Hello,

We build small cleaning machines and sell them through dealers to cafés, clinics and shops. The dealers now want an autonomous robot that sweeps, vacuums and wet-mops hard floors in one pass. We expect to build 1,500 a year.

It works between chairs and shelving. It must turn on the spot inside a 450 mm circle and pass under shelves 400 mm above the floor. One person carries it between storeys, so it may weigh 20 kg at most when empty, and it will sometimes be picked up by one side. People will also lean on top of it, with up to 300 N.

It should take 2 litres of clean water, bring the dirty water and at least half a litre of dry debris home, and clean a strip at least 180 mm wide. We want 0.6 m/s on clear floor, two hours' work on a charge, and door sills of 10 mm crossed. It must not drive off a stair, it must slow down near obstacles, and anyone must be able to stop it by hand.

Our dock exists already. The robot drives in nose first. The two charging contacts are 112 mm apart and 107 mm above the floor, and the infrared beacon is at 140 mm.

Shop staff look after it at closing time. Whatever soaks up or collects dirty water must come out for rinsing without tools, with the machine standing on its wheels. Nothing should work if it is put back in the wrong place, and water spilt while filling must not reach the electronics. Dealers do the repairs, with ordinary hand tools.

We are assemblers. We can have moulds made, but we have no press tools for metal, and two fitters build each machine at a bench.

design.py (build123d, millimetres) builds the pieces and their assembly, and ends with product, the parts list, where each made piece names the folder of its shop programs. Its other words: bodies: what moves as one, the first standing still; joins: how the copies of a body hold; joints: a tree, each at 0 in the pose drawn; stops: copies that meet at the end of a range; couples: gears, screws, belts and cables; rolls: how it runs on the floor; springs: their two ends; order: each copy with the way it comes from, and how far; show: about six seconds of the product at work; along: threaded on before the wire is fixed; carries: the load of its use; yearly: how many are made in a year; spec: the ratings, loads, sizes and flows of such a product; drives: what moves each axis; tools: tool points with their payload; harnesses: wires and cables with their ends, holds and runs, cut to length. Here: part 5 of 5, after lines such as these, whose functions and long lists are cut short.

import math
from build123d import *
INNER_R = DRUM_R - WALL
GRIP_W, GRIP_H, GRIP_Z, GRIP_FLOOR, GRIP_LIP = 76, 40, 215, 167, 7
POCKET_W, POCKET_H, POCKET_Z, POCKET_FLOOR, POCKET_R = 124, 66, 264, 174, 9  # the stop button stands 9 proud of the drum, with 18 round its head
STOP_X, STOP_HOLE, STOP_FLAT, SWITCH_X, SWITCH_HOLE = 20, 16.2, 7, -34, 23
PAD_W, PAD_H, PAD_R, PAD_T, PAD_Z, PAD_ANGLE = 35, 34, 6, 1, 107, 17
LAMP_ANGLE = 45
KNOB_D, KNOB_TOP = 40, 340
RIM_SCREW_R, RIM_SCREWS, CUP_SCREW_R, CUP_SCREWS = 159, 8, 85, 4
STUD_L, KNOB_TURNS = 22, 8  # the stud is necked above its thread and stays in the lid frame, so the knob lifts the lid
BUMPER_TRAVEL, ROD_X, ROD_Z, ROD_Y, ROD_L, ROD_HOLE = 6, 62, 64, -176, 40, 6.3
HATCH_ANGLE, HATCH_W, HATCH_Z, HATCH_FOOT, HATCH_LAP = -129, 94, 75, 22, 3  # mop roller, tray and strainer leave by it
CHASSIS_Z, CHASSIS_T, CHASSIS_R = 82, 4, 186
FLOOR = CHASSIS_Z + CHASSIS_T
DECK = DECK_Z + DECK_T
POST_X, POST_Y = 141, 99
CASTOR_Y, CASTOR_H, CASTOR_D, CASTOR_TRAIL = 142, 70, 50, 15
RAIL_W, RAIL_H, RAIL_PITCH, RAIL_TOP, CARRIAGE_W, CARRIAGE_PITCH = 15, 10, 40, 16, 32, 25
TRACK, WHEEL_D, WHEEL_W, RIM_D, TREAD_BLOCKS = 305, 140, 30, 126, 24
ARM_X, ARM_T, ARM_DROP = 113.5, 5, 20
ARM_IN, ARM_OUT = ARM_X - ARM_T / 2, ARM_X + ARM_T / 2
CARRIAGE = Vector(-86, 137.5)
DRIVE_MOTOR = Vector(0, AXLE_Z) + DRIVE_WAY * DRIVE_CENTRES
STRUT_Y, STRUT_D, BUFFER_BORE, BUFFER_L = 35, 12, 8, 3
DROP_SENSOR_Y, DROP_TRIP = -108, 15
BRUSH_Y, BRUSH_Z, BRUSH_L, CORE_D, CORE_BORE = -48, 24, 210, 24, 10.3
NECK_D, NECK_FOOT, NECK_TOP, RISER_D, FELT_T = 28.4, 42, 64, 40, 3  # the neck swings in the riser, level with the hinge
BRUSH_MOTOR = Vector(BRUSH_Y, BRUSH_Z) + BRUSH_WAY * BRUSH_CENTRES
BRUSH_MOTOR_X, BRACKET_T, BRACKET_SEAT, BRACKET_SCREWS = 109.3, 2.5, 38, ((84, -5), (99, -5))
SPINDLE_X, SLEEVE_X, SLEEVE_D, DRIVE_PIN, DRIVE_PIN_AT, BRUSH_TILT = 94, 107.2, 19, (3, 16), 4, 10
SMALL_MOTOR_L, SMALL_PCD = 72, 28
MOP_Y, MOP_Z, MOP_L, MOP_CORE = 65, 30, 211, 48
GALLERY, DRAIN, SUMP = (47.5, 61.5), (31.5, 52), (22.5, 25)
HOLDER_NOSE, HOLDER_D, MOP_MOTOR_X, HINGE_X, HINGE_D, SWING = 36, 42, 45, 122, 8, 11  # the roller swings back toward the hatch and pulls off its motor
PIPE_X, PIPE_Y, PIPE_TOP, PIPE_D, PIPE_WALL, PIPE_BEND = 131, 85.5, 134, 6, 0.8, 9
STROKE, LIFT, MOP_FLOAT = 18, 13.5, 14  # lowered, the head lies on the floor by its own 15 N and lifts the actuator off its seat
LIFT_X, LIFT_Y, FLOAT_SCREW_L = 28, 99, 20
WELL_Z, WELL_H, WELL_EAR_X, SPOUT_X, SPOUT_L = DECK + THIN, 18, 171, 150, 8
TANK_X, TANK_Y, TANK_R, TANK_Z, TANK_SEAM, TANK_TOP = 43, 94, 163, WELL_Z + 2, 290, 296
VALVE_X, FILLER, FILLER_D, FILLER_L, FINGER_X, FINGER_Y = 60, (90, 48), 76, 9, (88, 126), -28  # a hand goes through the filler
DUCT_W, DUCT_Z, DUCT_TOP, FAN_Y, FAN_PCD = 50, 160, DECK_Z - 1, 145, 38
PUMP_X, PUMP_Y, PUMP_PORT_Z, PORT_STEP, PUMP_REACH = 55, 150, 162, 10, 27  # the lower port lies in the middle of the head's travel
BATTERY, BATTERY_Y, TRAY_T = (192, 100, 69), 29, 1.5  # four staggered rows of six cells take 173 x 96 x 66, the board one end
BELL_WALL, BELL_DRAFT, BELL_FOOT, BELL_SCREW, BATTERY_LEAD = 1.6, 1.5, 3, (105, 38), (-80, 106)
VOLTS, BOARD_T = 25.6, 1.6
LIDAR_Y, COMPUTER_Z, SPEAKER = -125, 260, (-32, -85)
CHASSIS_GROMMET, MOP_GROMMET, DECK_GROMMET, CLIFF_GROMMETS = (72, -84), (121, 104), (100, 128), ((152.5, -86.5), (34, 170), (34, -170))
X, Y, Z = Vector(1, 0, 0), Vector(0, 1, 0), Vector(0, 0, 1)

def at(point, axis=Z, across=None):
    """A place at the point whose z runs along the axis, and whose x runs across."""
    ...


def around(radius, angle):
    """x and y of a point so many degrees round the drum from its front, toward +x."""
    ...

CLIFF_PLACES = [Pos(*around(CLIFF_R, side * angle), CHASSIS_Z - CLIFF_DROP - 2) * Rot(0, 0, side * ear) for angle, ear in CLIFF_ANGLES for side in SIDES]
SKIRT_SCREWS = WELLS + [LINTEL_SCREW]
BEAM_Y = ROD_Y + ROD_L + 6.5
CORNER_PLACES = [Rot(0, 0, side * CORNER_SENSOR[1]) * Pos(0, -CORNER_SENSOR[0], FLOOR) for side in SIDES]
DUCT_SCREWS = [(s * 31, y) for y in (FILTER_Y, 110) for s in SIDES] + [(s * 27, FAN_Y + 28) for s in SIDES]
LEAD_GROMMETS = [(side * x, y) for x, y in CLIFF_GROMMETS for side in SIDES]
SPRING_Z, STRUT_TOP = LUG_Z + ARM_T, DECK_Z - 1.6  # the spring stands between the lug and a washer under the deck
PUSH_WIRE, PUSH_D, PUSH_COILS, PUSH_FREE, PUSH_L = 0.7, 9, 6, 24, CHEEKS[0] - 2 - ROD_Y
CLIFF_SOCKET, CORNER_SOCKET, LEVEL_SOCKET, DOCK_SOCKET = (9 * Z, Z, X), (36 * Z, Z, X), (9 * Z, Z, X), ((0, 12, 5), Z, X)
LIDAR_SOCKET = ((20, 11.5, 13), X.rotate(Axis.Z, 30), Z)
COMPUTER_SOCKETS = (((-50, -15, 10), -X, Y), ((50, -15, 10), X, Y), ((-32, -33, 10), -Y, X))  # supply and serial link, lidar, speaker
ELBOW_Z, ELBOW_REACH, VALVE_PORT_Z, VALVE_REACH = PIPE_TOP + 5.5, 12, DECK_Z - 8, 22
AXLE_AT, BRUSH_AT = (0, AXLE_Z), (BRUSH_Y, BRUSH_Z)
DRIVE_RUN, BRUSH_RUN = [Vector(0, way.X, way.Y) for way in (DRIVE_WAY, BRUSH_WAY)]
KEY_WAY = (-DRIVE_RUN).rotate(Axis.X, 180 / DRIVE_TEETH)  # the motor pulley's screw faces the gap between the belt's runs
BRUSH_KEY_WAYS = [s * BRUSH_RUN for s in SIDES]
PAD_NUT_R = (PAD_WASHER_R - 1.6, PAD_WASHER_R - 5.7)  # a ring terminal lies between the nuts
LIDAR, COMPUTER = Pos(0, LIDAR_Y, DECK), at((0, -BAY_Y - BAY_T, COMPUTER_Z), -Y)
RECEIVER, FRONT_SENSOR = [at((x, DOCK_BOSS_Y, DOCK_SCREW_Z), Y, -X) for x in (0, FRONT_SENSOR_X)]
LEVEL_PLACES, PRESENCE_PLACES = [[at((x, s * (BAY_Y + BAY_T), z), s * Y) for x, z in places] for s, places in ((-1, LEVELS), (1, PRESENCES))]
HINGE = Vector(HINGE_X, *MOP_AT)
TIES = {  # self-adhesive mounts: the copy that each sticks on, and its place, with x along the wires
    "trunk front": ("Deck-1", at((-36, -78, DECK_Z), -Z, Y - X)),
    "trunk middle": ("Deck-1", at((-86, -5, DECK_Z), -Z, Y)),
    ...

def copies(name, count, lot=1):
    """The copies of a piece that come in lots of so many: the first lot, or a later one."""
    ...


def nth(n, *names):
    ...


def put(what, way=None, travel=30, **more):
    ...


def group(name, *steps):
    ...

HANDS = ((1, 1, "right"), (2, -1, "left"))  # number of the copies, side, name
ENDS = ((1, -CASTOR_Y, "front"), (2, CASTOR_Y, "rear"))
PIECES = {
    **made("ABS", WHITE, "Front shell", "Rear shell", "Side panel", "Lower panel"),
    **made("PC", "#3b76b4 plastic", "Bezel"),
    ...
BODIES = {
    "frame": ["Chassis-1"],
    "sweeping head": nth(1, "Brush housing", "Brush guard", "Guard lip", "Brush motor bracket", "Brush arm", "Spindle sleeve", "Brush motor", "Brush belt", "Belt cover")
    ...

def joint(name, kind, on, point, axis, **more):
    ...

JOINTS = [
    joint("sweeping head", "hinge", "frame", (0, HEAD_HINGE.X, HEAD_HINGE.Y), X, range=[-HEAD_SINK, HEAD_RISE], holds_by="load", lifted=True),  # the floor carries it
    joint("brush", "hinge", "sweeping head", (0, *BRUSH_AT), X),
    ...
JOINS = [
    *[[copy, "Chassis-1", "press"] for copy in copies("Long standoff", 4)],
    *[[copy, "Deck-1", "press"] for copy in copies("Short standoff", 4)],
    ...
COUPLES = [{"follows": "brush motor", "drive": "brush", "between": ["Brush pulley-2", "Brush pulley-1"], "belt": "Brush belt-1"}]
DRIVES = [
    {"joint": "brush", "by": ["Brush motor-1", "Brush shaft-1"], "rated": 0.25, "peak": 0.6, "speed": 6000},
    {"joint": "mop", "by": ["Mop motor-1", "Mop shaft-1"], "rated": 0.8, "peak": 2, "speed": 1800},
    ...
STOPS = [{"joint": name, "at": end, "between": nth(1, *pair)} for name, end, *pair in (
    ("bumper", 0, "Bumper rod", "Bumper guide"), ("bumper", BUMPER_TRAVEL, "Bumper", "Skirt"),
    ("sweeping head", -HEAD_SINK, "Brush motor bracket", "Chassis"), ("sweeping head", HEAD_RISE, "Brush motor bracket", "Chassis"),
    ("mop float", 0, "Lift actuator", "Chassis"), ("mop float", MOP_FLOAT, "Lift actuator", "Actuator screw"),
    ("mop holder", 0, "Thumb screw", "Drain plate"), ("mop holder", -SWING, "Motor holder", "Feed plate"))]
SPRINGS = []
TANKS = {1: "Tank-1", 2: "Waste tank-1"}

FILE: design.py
for n, side, hand in HANDS:
    arm, wheel_body, motor, water = [f"{hand} {part}" for part in ("arm", "wheel", "motor", "tank")]
    BODIES[arm] = (nth(n, "Wheel arm", "Spring lug", "Wheel carriage", "Axle", "Drive motor", "Drive belt") + copies("Arm screw", 4, n) + copies("Axle washer", 2, n) + copies("Axle screw", 2, n)
                   + copies("Hub bearing inner", 2, n) + copies("Drive motor screw", 4, n))
    BODIES[wheel_body] = nth(n, "Hub", "Hub seal", "Hub pulley", "Hub pulley screw", "Wheel", "Tyre") + copies("Hub bearing outer", 2, n) + copies("Wheel screw", 4, n)
    BODIES[motor] = nth(n, "Drive shaft", "Motor pulley", "Motor pulley screw")
    BODIES[water] = [TANKS[n]] + nth(n, "Tank top", "Tank cap", "Tank valve") + ["Waste pipe-1"] * (side < 0)
    JOINTS += [
        joint(arm, "slide", "frame", (side * (ARM_IN - RAIL_H), CARRIAGE.X, CARRIAGE.Y), Z, range=[-ARM_DROP, 0], lifted=True),
        joint(wheel_body, "hinge", arm, (side * TRACK / 2, *AXLE_AT), X),
        joint(motor, "hinge", arm, (side * ARM_IN, DRIVE_MOTOR.X, DRIVE_MOTOR.Y), X),
        joint(water, "slide", "frame", (side * VALVE_X, 0, WELL_Z), Z, range=[0, 140], comes_out=True, holds_by="hand", after={"knob": KNOB_TURNS * 360, "lid": 60}),
    ]
    JOINS += [
        nth(n, "Spring lug", "Wheel arm") + ["weld"],  # TIG fillet
        nth(n, "Pad stud", "Charging pad") + ["weld"],  # stud weld
        [f"Tank top-{n}", TANKS[n], "weld"],  # hot plate
        [f"Stop buffer-{2 * n - 1}", "Chassis-1", "glue"], [f"Stop buffer-{2 * n}", f"Spring post-{n}", "press"],
        *[[copy, f"Hub-{n}", "glue"] for copy in copies("Hub bearing outer", 2, n)], nth(n, "Hub seal", "Hub") + ["press"],
        nth(n, "Tyre", "Wheel") + ["glue"],
        [f"Tank valve-{n}", TANKS[n], "weld"],  # spin weld
        nth(n, "Tank cap", "Tank top") + ["snap"],
        [f"Bumper insert-{n}", "Bumper-1", "press"],  # knurled and melted in
    ]
    COUPLES.append({"follows": motor, "drive": wheel_body, "between": nth(n, "Motor pulley", "Hub pulley"), "belt": f"Drive belt-{n}"})
    DRIVES.append({"joint": wheel_body, "by": nth(n, "Drive motor", "Drive shaft"), "rated": 2, "peak": 4, "speed": 492})
    STOPS += [{"joint": arm, "at": end, "between": [f"Spring lug-{n}", buffer]} for end, buffer in zip((-ARM_DROP, 0), copies("Stop buffer", 2, n))]
    SPRINGS += [
        {"copy": f"Wheel spring-{n}", "from": [arm, [side * ARM_X, STRUT_Y, SPRING_Z]], "to": ["frame", [side * ARM_X, STRUT_Y, STRUT_TOP]]},
        {"copy": f"Bumper spring-{n}", "from": ["bumper", [side * ROD_X, ROD_Y, ROD_Z]], "to": ["frame", [side * ROD_X, ROD_Y + PUSH_L, ROD_Z]]},
    ]

for n, y, end in ENDS:
    BODIES[f"{end} swivel"], BODIES[f"{end} castor"] = nth(n, "Castor fork"), nth(n, "Castor wheel")
    JOINTS += [joint(f"{end} swivel", "hinge", "frame", (0, y, CASTOR_H), Z), joint(f"{end} castor", "hinge", f"{end} swivel", (0, y + CASTOR_TRAIL, CASTOR_D / 2), X)]


def wheel_module(n, side, hand):
    out = side * X
    first, second = 2 * n - 1, 2 * n
    return [
        group(f"{hand} hub", put(f"Hub-{n}"), *[put(nth(k, "Hub bearing outer", "Hub bearing inner"), out) for k in (first, second)], put(f"Hub seal-{n}", -out),
              put(f"Hub pulley-{n}", -out), put(f"Hub pulley screw-{n}", DRIVE_RUN.cross(X))),
        group(f"{hand} belt set", put(f"@{hand} hub"), put(f"Drive belt-{n}", in_place="wound"), put(f"Motor pulley-{n}", out)),  # the endless belt is looped over both loose pulleys
        group(f"{hand} rim", put(f"Wheel-{n}"), put(f"Tyre-{n}", -out, 45)),
        group(f"{hand} module", put(f"Wheel arm-{n}"), put(f"Spring lug-{n}", Y), put(nth(n, "Wheel rail", "Wheel carriage"), -out), put(copies("Arm screw", 4, n), out),
              put(f"Axle-{n}", out), put(f"Axle washer-{first}", -out), put(f"Axle screw-{first}", -out),
              put(nth(n, "Drive motor", "Drive shaft"), -out), put(copies("Drive motor screw", 4, n), out),  # left slack until the belt is on and drawn taut
              put(f"@{hand} belt set", out, 50), put(f"Axle washer-{second}", out), put(f"Axle screw-{second}", out), put(f"Motor pulley screw-{n}", KEY_WAY, 25),
              put(f"@{hand} rim", out, 45), put(copies("Wheel screw", 4, n), out)),
        put(f"Stop buffer-{first}", Z), put(f"@{hand} module", out, 170), put(copies("Rail screw", 2, n), -out),
        group(f"{hand} strut", put(f"Spring post-{n}"), put(f"Spring washer-{n}", Z), put(f"Washer screw-{n}", Z), put(f"Stop buffer-{second}", -Z, 40), put(f"Wheel spring-{n}", -Z, 90)),
        put(f"@{hand} strut", Z, 90), put(f"Spring post screw-{n}", -Z),
    ]


def mounts_on(host):
    return [f"Tie mount-{n}" for n, (copy, place) in enumerate(TIES.values(), 1) if copy == host]


def radial(angle):
    return Vector(*around(1, angle))


# Service: tanks, dust box and filter lift out under the lid. With the robot standing and the wet head raised, a hand reaches the thumb screw through
# the hatch; the mop roller swings back and pulls out, the tray pulls down off its magnets and follows it, and so does the strainer, off its pipe.
# From below, the brush roller tilts off its spindle once the guard is off. Each board is reached behind one shell.
# The battery lasts some 3000 charges; the workshop lifts it out with the deck off.
ORDER = [
    put("Chassis-1"), put(copies("Long standoff", 4), -Z), put(copies("Chassis grommet", 3), Z),
    put(copies("Wheel frame", 2), Z), put(copies("Frame screw", 4), -Z),
    *[step for hand in HANDS for step in wheel_module(*hand)],
    put(copies("Drop sensor", 2), -Y, 12), put(copies("Drop sensor screw", 4) + mounts_on("Chassis-1"), Z),
    put("Speaker-1", -Z), put(copies("Speaker screw", 2), -Z),

    put(copies("Bumper guide", 2), -Z), put(copies("Guide screw", 4), -Z), put(copies("Bumper spring", 2), -Y),
    group("bumper bar", put("Bumper-1"), put(copies("Bumper insert", 2), Y)),
    put("@bumper bar", -Y, 60), put(copies("Bumper rod", 2), Y, 55),
    put(copies("Bumper sensor", 2), path=[[0, 8, 0], [0, 0, -90]]), put(copies("Bumper sensor screw", 4), -Z),

    group("brush spindle", put("Spindle-1"), put("Drive pin-1", Z)),
    group("brush belt set", put("Brush pulley-1"), put("Brush belt-1", in_place="wound"), put("Brush pulley-2", X)),  # the endless belt is looped over both loose pulleys
    group("brush drive", put("Brush motor bracket-1"), put("Spindle sleeve-1", X), *[put(nth(n, "Brush bearing outer", "Brush bearing inner"), X) for n in (1, 2)], put("@brush spindle", -X),
          put(["Brush motor-1", "Brush shaft-1"], -X), put(copies("Brush motor screw", 4), X), put("@brush belt set", X),
          *[put(f"Brush pulley screw-{n}", way, 12) for n, way in enumerate(BRUSH_KEY_WAYS, 1)], put("Belt cover-1", X), put(copies("Belt cover screw", 2), X)),
    group("brush cassette", put("Brush housing-1"), put(copies("Guard insert", 4), -Z, 40), put("@brush drive", X, 90), put("Brush arm-1", Z), put(copies("Bracket screw", 4), Z),
          *[put(f"{name}-{n}", way * side * X) for n, side, hand in HANDS for name, way in (("Head hanger", -1), ("Hinge screw", -1), ("Hinge nut", 1))]),
    put("Neck seal-1", -Z), put("@brush cassette", -Z, 100), put(copies("Hanger screw", 4), -Z, 70),
    group("brush roller", put("Brush core-1"), put(copies("Brush blade", 2) + copies("Bristle strip", 2), X, BRUSH_L + 5), put("Idle stub-1", -X),
          put(nth(3, "Brush bearing outer", "Brush bearing inner"), -X)),
    put("@brush roller", (-X).rotate(Axis.Y, -BRUSH_TILT), 250, turn={"at": [BRUSH_L / 2 - 1.2, *BRUSH_AT], "axis": list(Y), "angle": -BRUSH_TILT}),
    group("guard", put("Brush guard-1"), put("Guard lip-1", Z)), put("@guard", -Z), put(copies("Guard screw", 4), -Z),

    group("mop drive", put("Motor holder-1"), put("Wear ring-1", -X, 75), put("Mop seal-1", -X), put(["Mop motor-1", "Mop shaft-1"], X, 115), put(copies("Mop motor screw", 4), -X)),
    group("sponge roller", put("Roller core-1"), put("Roller web-1", X, 110), put("Roller sleeve-1", X, MOP_L + 5), put("Roller cap-1", -X),
          put(["Mop bearing outer-1", "Mop bearing inner-1"], -X), put("Roller stub-1", -X), put("@mop drive", X, 110)),
    group("feed end", put("Feed plate-1"), put("Holder yoke-1", X), put("Feed pipe-1", X)),
    group("drain end", put("Drain plate-1"), put("Drain pipe-1", path=[[0, 0, -16], [0, -70, 0]]), put("Strainer-1", X)),
    group("tray", put("Wiper tray-1"), put(copies("Tray magnet", 2, 2), Z)),
    group("mast", put("Mop mast-1"), put(["Mop rail-1", "Mop carriage-1"], Y), put(copies("Rail screw", 2, 3), -Y)),
    group("mopping head", put("Hood-1"), put(copies("Tray magnet", 2), -Z), put("@mast", Z), put(copies("Mast screw", 2), -Z),
          put("Hood gasket-1", X), put("@feed end", X), put(copies("Hood screw", 3), X),
          put("Hood gasket-2", -X), put("@drain end", -X, 120), put(copies("Hood screw", 3, 2), -X), put("@tray", -Z),
          put("@sponge roller", -Z, 60, turn={"at": list(HINGE), "axis": list(Z), "angle": -SWING / 2}), put("Holder pin-1", -Z, 60), put("Holder screw-1", Z), put("Thumb screw-1", -X)),
    put("@mopping head", -Z, 150), put("Carriage stand-1", Y), put(copies("Carriage screw", 4), Y), put(copies("Stand screw", 2), Z),
    put(["Lift actuator-1", "Lift rod-1"], Z, 45), put(copies("Actuator screw", 2), Z), put(copies("Pipe elbow", 2), Z), *[put(f"Hose clip-{6 + n}", -side * X, 10) for n, side, hand in HANDS],

    put(copies("Castor spacer", 2), -Z), *[put(nth(n, "Castor head", "Castor fork", "Castor wheel"), -Z, 100) for n, y, end in ENDS], put(copies("Castor nut", 2), Z),

    put("Battery tray-1", Z, 90), put("Battery-1", Z, 90),
    group("bell", put("Battery cover-1"), put(copies("Battery pad", 2), -Z, 80)), put("@bell", Z, 90), put(copies("Battery cover screw", 4), Z, 90),
    put(copies("Lead grommet", 6) + copies("Corner sensor", 2), Z), put(copies("Cliff standoff", 6), -Z), put(copies("Cliff sensor", 6), -Z),
    put(copies("Sensor screw", 6), -Z), put(copies("Sensor screw", 10)[6:], Z, 45),
    put("Control board-1", Z), put(copies("Board screw", 4), Z),
    put(copies("Lower post", 4), Z), put(copies("Post screw", 4), -Z),

    group("blower", put("Air duct-1"), put(["Fan-1", "Impeller-1"], -Z), put(copies("Fan screw", 3), Z)),
    group("upper deck", put("Deck-1"), put(copies("Short standoff", 4), -Z), put(copies("Deck grommet", 4), Z), put(copies("Tank socket", 2) + mounts_on("Deck-1"), -Z),
          put("Duct gasket-1", -Z), put("@blower", -Z), put(copies("Duct screw", len(DUCT_SCREWS)), -Z, 10), put(["Feed pump-1", "Waste pump-1"], -Z), put(copies("Pump screw", 4), Z),
          put(copies("Hose clip", 2), Y, 12), put(copies("Hose clip", 6)[2:], -Y, 12), put("Centre post-1", Z), put("Post screw-5", -Z),
          put("Power board-1", Z), put(copies("Board screw", 4, 2), Z),
          put(["Lidar base-1", "Lidar head-1"], Z), put(copies("Lidar screw", 2), Z)),
    put("@upper deck", Z, 90), put(copies("Upper post", 4), Z), put(copies("Frame screw", 4, 2), Z),
    put("Well-1", Z, 140), put(copies("Spigot seal", 2), Z), put(copies("Well screw", 2), Z), put("Riser-1", Z, 130), put(copies("Air gasket", 2) + copies("Wall seal", 2), Z),
    group("front bay", put("Front bay cover-1"), put(["Computer-1"] + copies("Level sensor", 2) + mounts_on("Front bay cover-1"), -Y, 80), put(copies("Wall screw", 8), Y), put("Roof lip-1", Z)),
    group("rear bay", put("Rear bay cover-1"), put(copies("Presence sensor", 2) + mounts_on("Rear bay cover-1"), Y, 80), put(copies("Wall screw", 4, 3), -Y), put("Roof lip-2", Z)),
    put("@front bay", Z, 135), put("@rear bay", Z, 135), put(copies("Bay screw", 4), Z),

    *[put(f"Side panel-{n}", side * X, 40) for n, side, hand in HANDS], put(copies("Shell screw", 4), -Z, 180),
    put("Skirt-1", -Z, 90), put(copies("Skirt screw", len(SKIRT_SCREWS)) + copies("Hatch magnet", 2), -Z, 80),
    group("door", put("Hatch-1"), put(copies("Hatch magnet", 2, 2), Z)), put("@door", radial(HATCH_ANGLE)),
    *[group(f"{hand} pad", put(f"Charging pad-{n}"), put(f"Pad stud-{n}", -radial(side * PAD_ANGLE))) for n, side, hand in HANDS],
    group("docking panel", put("Lower panel-1"), put(["Docking window-1"] + copies("Corner window", 2), Y),
          *[step for n, side, hand in HANDS for step in (put(f"@{hand} pad", radial(side * PAD_ANGLE)), *[put(copy, -radial(side * PAD_ANGLE)) for copy in nth(n, "Pad washer", "Pad nut") + nth(n + 2, "Pad nut")])],
          put(["Dock receiver-1", "Front sensor-1"], Y), put(copies("Receiver screw", 4), Y)),
    group("face", put("Front shell-1"), put("Bezel-1", Y), put("Lidar window-1", Y), put("@docking panel", -Y, 40), put(copies("Panel screw", 2), Y),
          *[put(what, -radial(side * LAMP_ANGLE)) for n, side, hand in HANDS for what in (f"{hand.title()} lamp lens-1", f"Lamp board-{n}", copies("Lamp screw", 2, n))]),
    put("@face", -Y, 150), put(copies("Shell screw", 4, 2), Z, 140),
    group("back", put("Rear shell-1"), put(["Stop button-1", "Stop head-1"], Y, 60), put("Stop nut-1", -Y, 40), put("Main switch-1", Y, 55)),
    put("@back", Y, 150), put(copies("Shell screw", 4, 3), Z, 140),
    put("Crown-1", Z, 40), put(copies("Crown screw", 4), Z),

    *[step for n, side, hand in HANDS for step in (
        group(f"{hand} vessel", put(TANKS[n]), *[put("Waste pipe-1", Z, 120)] * (side < 0), put(f"Tank top-{n}", Z), put(f"Tank valve-{n}", -Z), put(f"Tank cap-{n}", Z)), put(f"@{hand} vessel", Z, 140))],
    group("bin cover", put("Dust box cover-1"), put("Cover seal-1", -Z)),
    group("bin", put("Dust box-1"), put(["Filter-1", "Filter collar-1"], Z, 120), put("@bin cover", Z)), put("@bin", Z, 140),
    group("spider", put("Lid frame-1"), put(copies("Clinch nut", CUP_SCREWS), -Z)),
    group("top", put("Lid-1"), put("@spider", -Z), put(copies("Rim screw", RIM_SCREWS) + copies("Cup screw", CUP_SCREWS), Z), put("Lid pad-1", -Z)),
    put("@top", Z), put(["Knob grip-1", "Knob stud-1"], Z, 40),
]


# ---------------------------------------------------------------- wiring


def sensor_pins(*signals):
    return ["+3V3", "GND", *signals]


# Sockets of the boards: family, and the net of each pin
TRUNK = ("Mini-Fit 2x3", ["VM_FRONT", "GND", "CHARGE", "+24V", "CAN_H", "CAN_L"])
CONTROL_SOCKETS = {
    "J1": TRUNK,
    "J2": ("JST XH 6", ["VM_RIGHT", "GND", "R_PWM", "R_DIR", "R_ENC_A", "R_ENC_B"]),
    "J3": ("JST XH 6", ["VM_LEFT", "GND", "L_PWM", "L_DIR", "L_ENC_A", "L_ENC_B"]),
    "J4": ("JST XH 4", ["VM_BRUSH", "GND", "BRUSH_PWM", "BRUSH_TACHO"]),
    "J5": ("JST VH 2", ["CHARGE", "GND"]),
    "J6": ("JST PH 4", sensor_pins("DOCK_A", "DOCK_B")),
    "J7": ("JST PH 3", sensor_pins("R_BUMP")),
    "J8": ("JST PH 3", sensor_pins("L_BUMP")),
    "J9": ("JST PH 6", sensor_pins("R_CLIFF") + sensor_pins("R_CORNER")),
    "J10": ("JST PH 6", sensor_pins("L_CLIFF") + sensor_pins("L_CORNER")),
    "J11": ("JST PH 5", sensor_pins("R_LEVEL") + ["+24V", "R_LAMP"]),
    "J12": ("JST PH 9", sensor_pins("L_LEVEL") + ["+24V", "L_LAMP", "+24V", "GND", "TX", "RX"]),
    "J13": ("JST PH 3", sensor_pins("R_NOSE")),
    "J14": ("JST PH 3", sensor_pins("L_NOSE")),
    "J15": ("JST PH 3", sensor_pins("R_DROP")),
    "J16": ("JST PH 3", sensor_pins("L_DROP")),
    "J17": ("JST PH 4", sensor_pins("SCL", "SDA")),
}
POWER_SOCKETS = {
    "J1": ("XT30", ["GND", "BATTERY"]),
    "J2": ("XT30 female", ["FUSED", "SWITCHED"]),
    "J3": ("JST PH 2", ["+24V", "STOP"]),
    "J4": TRUNK,
    "J5": ("JST XH 4", ["VM_FAN", "GND", "FAN_PWM", "FAN_TACHO"]),
    "J6": ("JST XH 4", ["VM_MOP", "GND", "MOP_PWM", "MOP_TACHO"]),
    "J7": ("JST XH 2", ["VM_REAR", "WASTE"]),
    "J8": ("JST PH 3", sensor_pins("R_REAR_CLIFF")),
    "J9": ("JST PH 3", sensor_pins("L_REAR_CLIFF")),
    "J10": ("JST XH 2", ["VM_REAR", "FEED"]),
    "J11": ("JST VH 2", ["LIFT_A", "LIFT_B"]),  # another series than the pumps' plugs, so the leads can't be swapped
    "J12": ("JST PH 3", sensor_pins("TANK_IN")),
    "J13": ("JST PH 3", sensor_pins("BOX_IN")),
}
LAMP_SOCKETS = {"J1": ("JST PH 2", ["+24V", "LAMP"])}
SOCKETS = {"Control board": CONTROL_SOCKETS, "Power board": POWER_SOCKETS, "Lamp board": LAMP_SOCKETS}
RAILS = ("BATTERY", "FUSED", "SWITCHED", "+24V", "VM_FRONT", "VM_RIGHT", "VM_LEFT", "VM_BRUSH", "VM_FAN", "VM_MOP", "VM_REAR")
SUPPLY_COLOURS = {"GND": "black", "+3V3": "orange", "+5V": "orange", "CHARGE": "brown", **dict.fromkeys(RAILS, "red")}
SIGNAL_COLOURS = ("white", "blue", "yellow", "green")
REAR_BAY = "@rear bay"
MOTOR_WIRE, SIGNAL_WIRE = "AWG22 silicone", "AWG26"


def control(ref):
    return {"board": "Control board-1", "ref": ref, "keyed": "label and length"}


def power(ref):
    return {"board": "Power board-1", "ref": ref, "keyed": "label and length"}


def end_on(copy, by, point, out, row=None, **more):
    return {"on": copy, "by": by, "at": list(point), "out": list(out), **({"row": list(row)} if row is not None else {}), **more}


def plug_in(copy, by, place, mouth):
    plane = Plane(place * at(*mouth))
    return end_on(copy, by, plane.origin, plane.z_dir, plane.x_dir, keyed="label and length")


def tie(name, bundle):
    plane = Plane(TIES[name][1])
    return {"tie": f"Tie mount-{list(TIES).index(name) + 1}", "at": list(plane.origin + plane.z_dir * (3.7 + bundle / 2)), "along": list(plane.x_dir)}


def harness(name, after, ends, runs, links, holds=None, **more):
    """links: from, to, supply wire, amps, and the pins at the first end (or the nets, where that is no board) if not all."""
    wires = []
    for start, end, size, amps, *pins in links:
        if "board" in ends[start]:
            nets = SOCKETS[ends[start]["board"][:-2]][ends[start]["ref"]][1]
        else:
            nets, pins = pins, []
        pins = pins or range(1, len(nets) + 1)
        for n, number in enumerate(pins, 1):
            net = nets[number - 1]
            loaded = net in SUPPLY_COLOURS or len(pins) <= 2
            colour = SUPPLY_COLOURS.get(net, SIGNAL_COLOURS[n % 4])
            wires.append([net + ">LAMP" * net.endswith("_LAMP"), f"{start}.{number}", f"{end}.{n}", f"{size if loaded else SIGNAL_WIRE} {colour}", amps if loaded else 0.01])
    runs = [[list(step) if isinstance(step, tuple) else step for step in run] for run in runs]
    return {"name": name, "after": after, "ends": ends, "holds": holds or {}, "runs": runs, "wires": wires, **more}


def hose(name, start, length, end):
    return {"name": name, "after": "Hose clip-6", "ends": {"a": start, "b": end}, "runs": [["a", length, "b"]], "cables": [{"kind": "silicone hose 7x5", "d": 7, "from": "a", "to": "b"}]}


# Rails, all from the 25.6 V 12 Ah pack through a 15 A fuse and the main switch (XT30 plugs, 15 A; silicone wire, 21 A):
#   VM_FRONT  7.5 A  by the trunk (9 A contacts) to the control board, where each motor has its own slow 2.5 A fuse before its 3 A plug:
#                    VM_RIGHT and VM_LEFT, wheel motors 1.7 A (3 A for seconds); VM_BRUSH, brush motor 1.2 A; all with their own drivers
#   VM_FAN    2.5 A  fan 1.8 A, with its own driver
#   VM_MOP    2.5 A  mop motor 1.2 A, with its own driver
#   VM_REAR   1.6 A  pumps 0.5 A on MOSFETs, lift 0.2 A on a DRV8871
#   +24V      1.6 A  computer 0.4 A (which feeds lidar and speaker), lamps, stop loop, and each board's converter
#   +3V3      1 A    controllers, and the cliff, front, corner, drop, bumper, level, presence and docking sensors on their inputs
# The stop button opens two switches that feed all VM rails in series, each read back by the controller: a MOSFET, which also ramps the
# inrush, and a 16 A relay, whose back contact brakes the wheel motors on a resistor. A wheel that drops stops the drives too.
# The dock charges with 3 A through a 5 A fuse, a relay that its own voltage closes and the controller can open, a diode and the main switch.
HARNESSES = [
    harness("Trunk", REAR_BAY, {"rear": power("J4"), "front": control("J1")},
            [["front", 70, (-14, -98, 155), "t1", 93, "t2", 87, "t3", 120, (-99, 108, 167), (-105, 123, 177), (-112, 114, 212), "wall", 100, (-68, 126, 250), "rear"]], [("rear", "front", "AWG18 silicone", 5, 1, 2, 3, 4)],
            {"t1": tie("trunk front", 7), "t2": tie("trunk middle", 7), "t3": tie("trunk rear", 7), "wall": tie("trunk end", 7)},
            cables=[{"kind": "2x0.14 twisted pair", "d": 2.6, "from": "rear", "to": "front", "cores": [["CAN_H", "5", "5", "yellow", 0.01], ["CAN_L", "6", "6", "green", 0.01]]}]),
    harness("Battery lead", REAR_BAY, {"board": power("J1"), "pack": end_on("Battery-1", "lead", (BATTERY_LEAD[0], BATTERY_Y + BATTERY[1] / 2, BATTERY_LEAD[1]), Y, X, pitch=3)},
            [["pack", 150, (-83, 102, 112), (-92, 119, 148), (-96, 123, DECK), "wall", 95, (-64, 145, 238), "board"]], [("board", "pack", "AWG16 silicone", 9)], {"wall": tie("battery", 6)}),
    harness("Left rear loom", REAR_BAY,
            {"j7": power("J7"), "j9": power("J9"), "pump": end_on("Waste pump-1", "lead", (-PUMP_X - 14, PUMP_Y, 125), -X, Y, pitch=2), "cliff": plug_in("Cliff sensor-4", "JST PH 3", CLIFF_PLACES[3], CLIFF_SOCKET)},
            [["pump", 55, "fork", 72, (-99, 133, DECK), (-92, 116, 196), "wall", 60, (-64, 116, 220), "j7"], ["wall", 60, (-62, 108, 220), "j9"],
             ["cliff", 115, (*LEAD_GROMMETS[3], FLOOR), (-46, 162, 102), "floor", 82, (-96, 133, 108), "fork"]],
            [("j7", "pump", MOTOR_WIRE, 0.3), ("j9", "cliff", SIGNAL_WIRE, 0.03)],
            {"fork": {"at": [-99, 134, 156], "along": list(Z)}, "wall": tie("left rear", 3.8), "floor": tie("left tail", 2.2)}),
    harness("Right rear loom", REAR_BAY,
            {"j5": power("J5"), "j8": power("J8"), "j10": power("J10"), "j11": power("J11"),
             "fan": end_on("Fan-1", "lead", (19, FAN_Y, 120), X, Z, pitch=2), "pump": end_on("Feed pump-1", "lead", (PUMP_X + 14, PUMP_Y, 125), X, Y, pitch=2),
             "lift": end_on("Lift actuator-1", "lead", (LIFT_X + 12.5, LIFT_Y, 130), X, Z, pitch=2), "cliff": plug_in("Cliff sensor-3", "JST PH 3", CLIFF_PLACES[2], CLIFF_SOCKET)},
            [["fan", 115, (50, 129, 118), (85, 126, 124), "fork", 80, (98, 130, DECK), "wall", 75, (66, 128, 226), "j5"],
             ["pump", 55, "fork"], ["lift", 95, (72, 106, 124), (92, 122, 130), "fork"], ["cliff", 115, (*LEAD_GROMMETS[2], FLOOR), (46, 162, 102), "floor", 82, (96, 131, 108), "fork"],
             ["wall", 70, (66, 120, 224), "j11"], ["wall", 60, (66, 112, 222), "j10"], ["wall", 80, (58, 108, 226), "j8"]],
            [("j5", "fan", MOTOR_WIRE, 1.8), ("j8", "cliff", SIGNAL_WIRE, 0.03), ("j10", "pump", MOTOR_WIRE, 0.2), ("j11", "lift", MOTOR_WIRE, 0.2)],
            {"fork": {"at": [98, 131, 156], "along": list(Z)}, "wall": tie("right rear", 5.6), "floor": tie("right tail", 2.2)}),
    harness("Mop motor lead", REAR_BAY, {"board": power("J6"), "mop": end_on("Mop motor-1", "lead", (MOP_MOTOR_X + SMALL_MOTOR_L, MOP_Y + 10, MOP_Z + 6), X, Y, pitch=1.5)},
            [["mop", 135, (138, 84, 36), (132, 103, 36), (*MOP_GROMMET, FLOOR), "post", 148, (118, 116, 138), (105, 124, DECK), (112, 114, 212), "wall", 115, (68, 138, 244), "board"]], [("board", "mop", MOTOR_WIRE, 1.2)],
            {"post": {"tie": "Lower post-3", "at": [POST_X - 7.2, POST_Y + 3.4, 112], "along": list(Z)}, "wall": tie("mop", 3.4)}),
    harness("Main switch lead", REAR_BAY, {"board": power("J2"), "switch": end_on("Main switch-1", "spade 6.3", (SWITCH_X, POCKET_FLOOR - 18, POCKET_Z), -Y, X, pitch=7)},
            [["switch", 115, (SWITCH_X, 116, 250), (SWITCH_X, 135, 228), "board"]], [("board", "switch", "AWG16 silicone", 9)]),
    harness("Stop button lead", REAR_BAY, {"board": power("J3"), "button": end_on("Stop button-1", "spade 2.8", (STOP_X, POCKET_FLOOR - 29, POCKET_Z), -Y, X, pitch=8)},
            [["button", 120, (STOP_X, 116, 250), (STOP_X + 8, 135, 225), "board"]], [("board", "button", "AWG24", 0.02)]),
    *[harness(f"{title} sensor lead", REAR_BAY, {"board": power(f"J{11 + n}"), "sensor": plug_in(f"Presence sensor-{n}", "JST PH 3", PRESENCE_PLACES[n - 1], LEVEL_SOCKET)},
              [["sensor", length, point, "board"]], [("board", "sensor", SIGNAL_WIRE, 0.02)]) for n, title, length, point in ((1, "Waste tank", 120, (-52, 114, 262)), (2, "Dust box", 100, (6, 120, 250)))],
    harness("Brush motor lead", "Board screw-4", {"board": control("J4"), "motor": end_on("Brush motor-1", "lead", (BRUSH_MOTOR_X - SMALL_MOTOR_L, BRUSH_MOTOR.X, BRUSH_MOTOR.Y + 8), -X, Y, pitch=2)},
            [["motor", 170, (20, -88, 58), (42, -74, 68), (69, -82, 84), (68, -90, 118), (60, -103, 128), "board"]], [("board", "motor", MOTOR_WIRE, 1.2)]),
    harness("Charging lead", "Skirt-1",
            {"board": control("J5"), **{hand: end_on(f"Pad stud-{n}", "ring M4", radial(side * PAD_ANGLE) * (PAD_NUT_R[0] - 3.2) + Z * PAD_Z, Z, -radial(side * PAD_ANGLE)) for n, side, hand in HANDS}},
            [["board", 18, "fork"], *[["fork", 105, (side * 30, -160, 158), hand] for n, side, hand in HANDS]], [("board", hand, "AWG18 silicone", 3, n) for n, side, hand in HANDS],
            {"fork": {"at": [0, -151, 138], "along": list(Z)}}),
    harness("Docking lead", "Skirt-1", {"board": control("J6"), "receiver": plug_in("Dock receiver-1", "JST PH 4", RECEIVER, DOCK_SOCKET)},
            [["receiver", 85, (2, -142, 146), (18, -132, 142), (20, -146, 130), "board"]], [("board", "receiver", SIGNAL_WIRE, 0.01)]),
    harness("Front sensor lead", "Skirt-1", {"board": control("J17"), "sensor": plug_in("Front sensor-1", "JST PH 4", FRONT_SENSOR, DOCK_SOCKET)},
            [["sensor", 85, (-16, -142, 148), (-22, -130, 142), (-24, -144, 130), "board"]], [("board", "sensor", SIGNAL_WIRE, 0.1)]),
    harness("Lidar lead", "@front bay", {"computer": plug_in("Computer-1", "JST PH 4", COMPUTER, COMPUTER_SOCKETS[1]), "lidar": plug_in("Lidar base-1", "JST PH 4", LIDAR, LIDAR_SOCKET)},
            [["computer", 90, (62, -108, 228), (48, -105, 198), "lidar"]], [("computer", "lidar", SIGNAL_WIRE, 0.3, "+5V", "GND", "SCAN", "SPIN")]),
    harness("Speaker lead", "@front bay", {"computer": plug_in("Computer-1", "JST PH 2", COMPUTER, COMPUTER_SOCKETS[2]), "speaker": end_on("Speaker-1", "lead", (SPEAKER[0] - 22, SPEAKER[1] + 4, CHASSIS_Z - 10), -X, Y, pitch=1.2)},
            [["speaker", 125, (-69, -81, 84), (-66, -88, 150), "deck", 90, (-96, -123, 177), "wall", 50, "computer"]],
            [("computer", "speaker", SIGNAL_WIRE, 0.5, "SOUND_P", "SOUND_N")], {"deck": tie("speaker deck", 2), "wall": tie("speaker bay", 2)}),
    harness("Right bay loom", "@front bay", {"board": control("J11"), "level": plug_in("Level sensor-1", "JST PH 3", LEVEL_PLACES[0], LEVEL_SOCKET), "lamp": {"board": "Lamp board-1", "ref": "J1"}},
            [["board", 75, "deck", 115, (99, -127, 178), "wall", 85, (100, -120, 275), "lamp"], ["wall", 80, (90, -120, 255), (85, -126, 228), "level"]],
            [("board", "level", SIGNAL_WIRE, 0.01, 1, 2, 3), ("board", "lamp", SIGNAL_WIRE, 0.02, 4, 5)], {"deck": tie("right deck", 2.8), "wall": tie("right bay", 2.8)}),
    harness("Left bay loom", "@front bay", {"board": control("J12"), "level": plug_in("Level sensor-2", "JST PH 3", LEVEL_PLACES[1], LEVEL_SOCKET), "lamp": {"board": "Lamp board-2", "ref": "J1"},
                                            "computer": plug_in("Computer-1", "JST XH 4", COMPUTER, COMPUTER_SOCKETS[0])},
            [["board", 75, "deck", 90, (-99, -127, 178), "wall", 105, (-108, -110, 265), "lamp"], ["wall", 80, (-88, -126, 262), "level"], ["wall", 65, "computer"]],
            [("board", "level", SIGNAL_WIRE, 0.01, 1, 2, 3), ("board", "lamp", SIGNAL_WIRE, 0.02, 4, 5), ("board", "computer", SIGNAL_WIRE, 0.5, 6, 7, 8, 9)], {"deck": tie("left deck", 3.6), "wall": tie("left bay", 3.6)}),
]

for n, side, hand in HANDS:
    title, pump_copy = hand.title(), ("Feed pump-1", "Waste pump-1")[n - 1]
    pump_port = Vector(side * PUMP_X, PUMP_Y - PUMP_REACH, PUMP_PORT_Z)
    HARNESSES += [
        harness(f"{title} wheel lead", "Board screw-4", {"board": control(f"J{1 + n}"), "motor": end_on(f"Drive motor-{n}", "lead", (side * 32, DRIVE_MOTOR.X - 14.5, DRIVE_MOTOR.Y + 14.5), (Z - Y).normalized(), X, pitch=1.8)},
                [["motor", 80, (side * 32, -88, 152), "board"]], [("board", "motor", MOTOR_WIRE, 1.7)]),
        harness(f"{title} bumper lead", "Board screw-4", {"board": control(f"J{6 + n}"), "sensor": end_on(f"Bumper sensor-{n}", "lead", (side * (ROD_X + 10), BEAM_Y + 3.5, 74), Y, X, pitch=1.2)},
                [["sensor", 130, (side * 75, -98, 76), (side * 75, -86, 84), (side * 72, -104, 120), (side * 62, -114, 126), "board"]], [("board", "sensor", SIGNAL_WIRE, 0.02)]),
        harness(f"{title} sensor loom", "Board screw-4", {"board": control(f"J{8 + n}"), "cliff": plug_in(f"Cliff sensor-{n}", "JST PH 3", CLIFF_PLACES[n - 1], CLIFF_SOCKET),
                                                          "corner": plug_in(f"Corner sensor-{n}", "JST PH 3", CORNER_PLACES[n - 1], CORNER_SOCKET)},
                [["board", 65, (side * 66, -132, 122), (side * 74, -122, 98), "floor", 75, (side * 102, -122, 110), (side * 110, -125, 136), "corner"],
                 ["floor", 150, (side * 112, -114.5, 92), (side * 136, -114, 95), (side * 152, -100, 102), (*LEAD_GROMMETS[n - 1], CHASSIS_Z), "cliff"]],
                [("board", "cliff", SIGNAL_WIRE, 0.03, 1, 2, 3), ("board", "corner", SIGNAL_WIRE, 0.03, 4, 5, 6)], {"floor": tie(f"{hand} floor", 3)}),
        harness(f"{title} nose lead", "Board screw-4", {"board": control(f"J{12 + n}"), "sensor": plug_in(f"Cliff sensor-{4 + n}", "JST PH 3", CLIFF_PLACES[3 + n], CLIFF_SOCKET)},
                [["sensor", 130, (*LEAD_GROMMETS[3 + n], FLOOR), (side * 35, -162, 128), "board"]], [("board", "sensor", SIGNAL_WIRE, 0.03)]),
        harness(f"{title} drop lead", "Board screw-4", {"board": control(f"J{14 + n}"), "sensor": end_on(f"Drop sensor-{n}", "lead", (side * (ARM_X - 13.5), DROP_SENSOR_Y, FLOOR + 17), -side * X, Z, pitch=1.2)},
                [["sensor", 100, (side * 82, -109, 114), (side * 62, -106, 138), "board"]], [("board", "sensor", SIGNAL_WIRE, 0.02)]),
        hose(f"{title} tank hose", end_on(f"Tank socket-{n}", "fitting", (side * VALVE_X, VALVE_REACH, VALVE_PORT_Z), Y), 103, end_on(pump_copy, "fitting", pump_port, -Y)),
        hose(f"{title} head hose", end_on(pump_copy, "fitting", pump_port - Z * PORT_STEP, -Y), 89,
             end_on(f"Pipe elbow-{n}", "fitting", (side * (PIPE_X - ELBOW_REACH), PIPE_Y, ELBOW_Z), -side * X, after="@upper deck")),
    ]

product = {
    "name": "Autonomous floor-cleaning robot",
    "yearly": 1500,
    "pieces": PIECES,
    "bodies": BODIES,
    "joins": JOINS,
    "joints": JOINTS,
    "stops": STOPS,
    "couples": COUPLES,
    "springs": SPRINGS,
    "drives": DRIVES,
    "rolls": {"along": [0, -1, 0], "wheels": [["right wheel", "Tyre-1"], ["left wheel", "Tyre-2"], ["front castor", "Castor wheel-1"], ["rear castor", "Castor wheel-2"]]},
    "order": ORDER,
    "harnesses": HARNESSES,
    "carries": [{"on": ["Tank-1"], "newtons": 20}],  # a tank of water
    "tools": [{"on": "Tank-1", "at": [(TANK_X + TANK_R) / 2, 0, (WELL_Z + TANK_SEAM) / 2], "payload_kg": 2}],
    "show": [
        {"light": True, "move": {"lidar": 720}, "seconds": 0.5},
        {"move": {"roll": 450, "brush": 2880, "mop": -1440, "mop stub": 1440, "fan": 3600, "lidar": 2880}, "seconds": 2.5},
        {"move": {"bumper": BUMPER_TRAVEL, "lidar": 3240}, "seconds": 0.3},
        {"move": {"roll": 0, "bumper": 0, "wet head": LIFT, "lidar": 6120}, "seconds": 3},
    ],
    "spec": {
        "size": [396, 404, KNOB_TOP],
        "grams": 17500,
        "volts": VOLTS, "watts": 120, "run_hours": 2,
        "loads": [
            {"on": "Side panel-1", "newtons": 170, "way": list(Z), "at": [INNER_R - 2, 0, GRIP_Z + GRIP_H / 2]},  # the dry robot on one grip
            {"on": "Knob stud-1", "newtons": 300, "way": list(-Z), "at": [0, 0, KNOB_TOP]},  # someone leans on it
            {"joint": "bumper", "newtons": 115},  # both wheels push at peak torque
        ],
        "flows": [
            {"of": "air", "bar": 0.05, "in": [0, BRUSH_Y, BRUSH_Z + NECK_FOOT], "out": [0, FAN_Y + 33, DUCT_Z - 15]},
            {"of": "water", "bar": 0.2, "in": [PIPE_X, PIPE_Y, PIPE_TOP - 2], "out": [0, *GALLERY], "bore": 4},
            {"of": "water", "bar": 0.2, "in": [0, *SUMP], "out": [-PIPE_X, PIPE_Y, PIPE_TOP - 2], "bore": 4},
        ],
    },
}
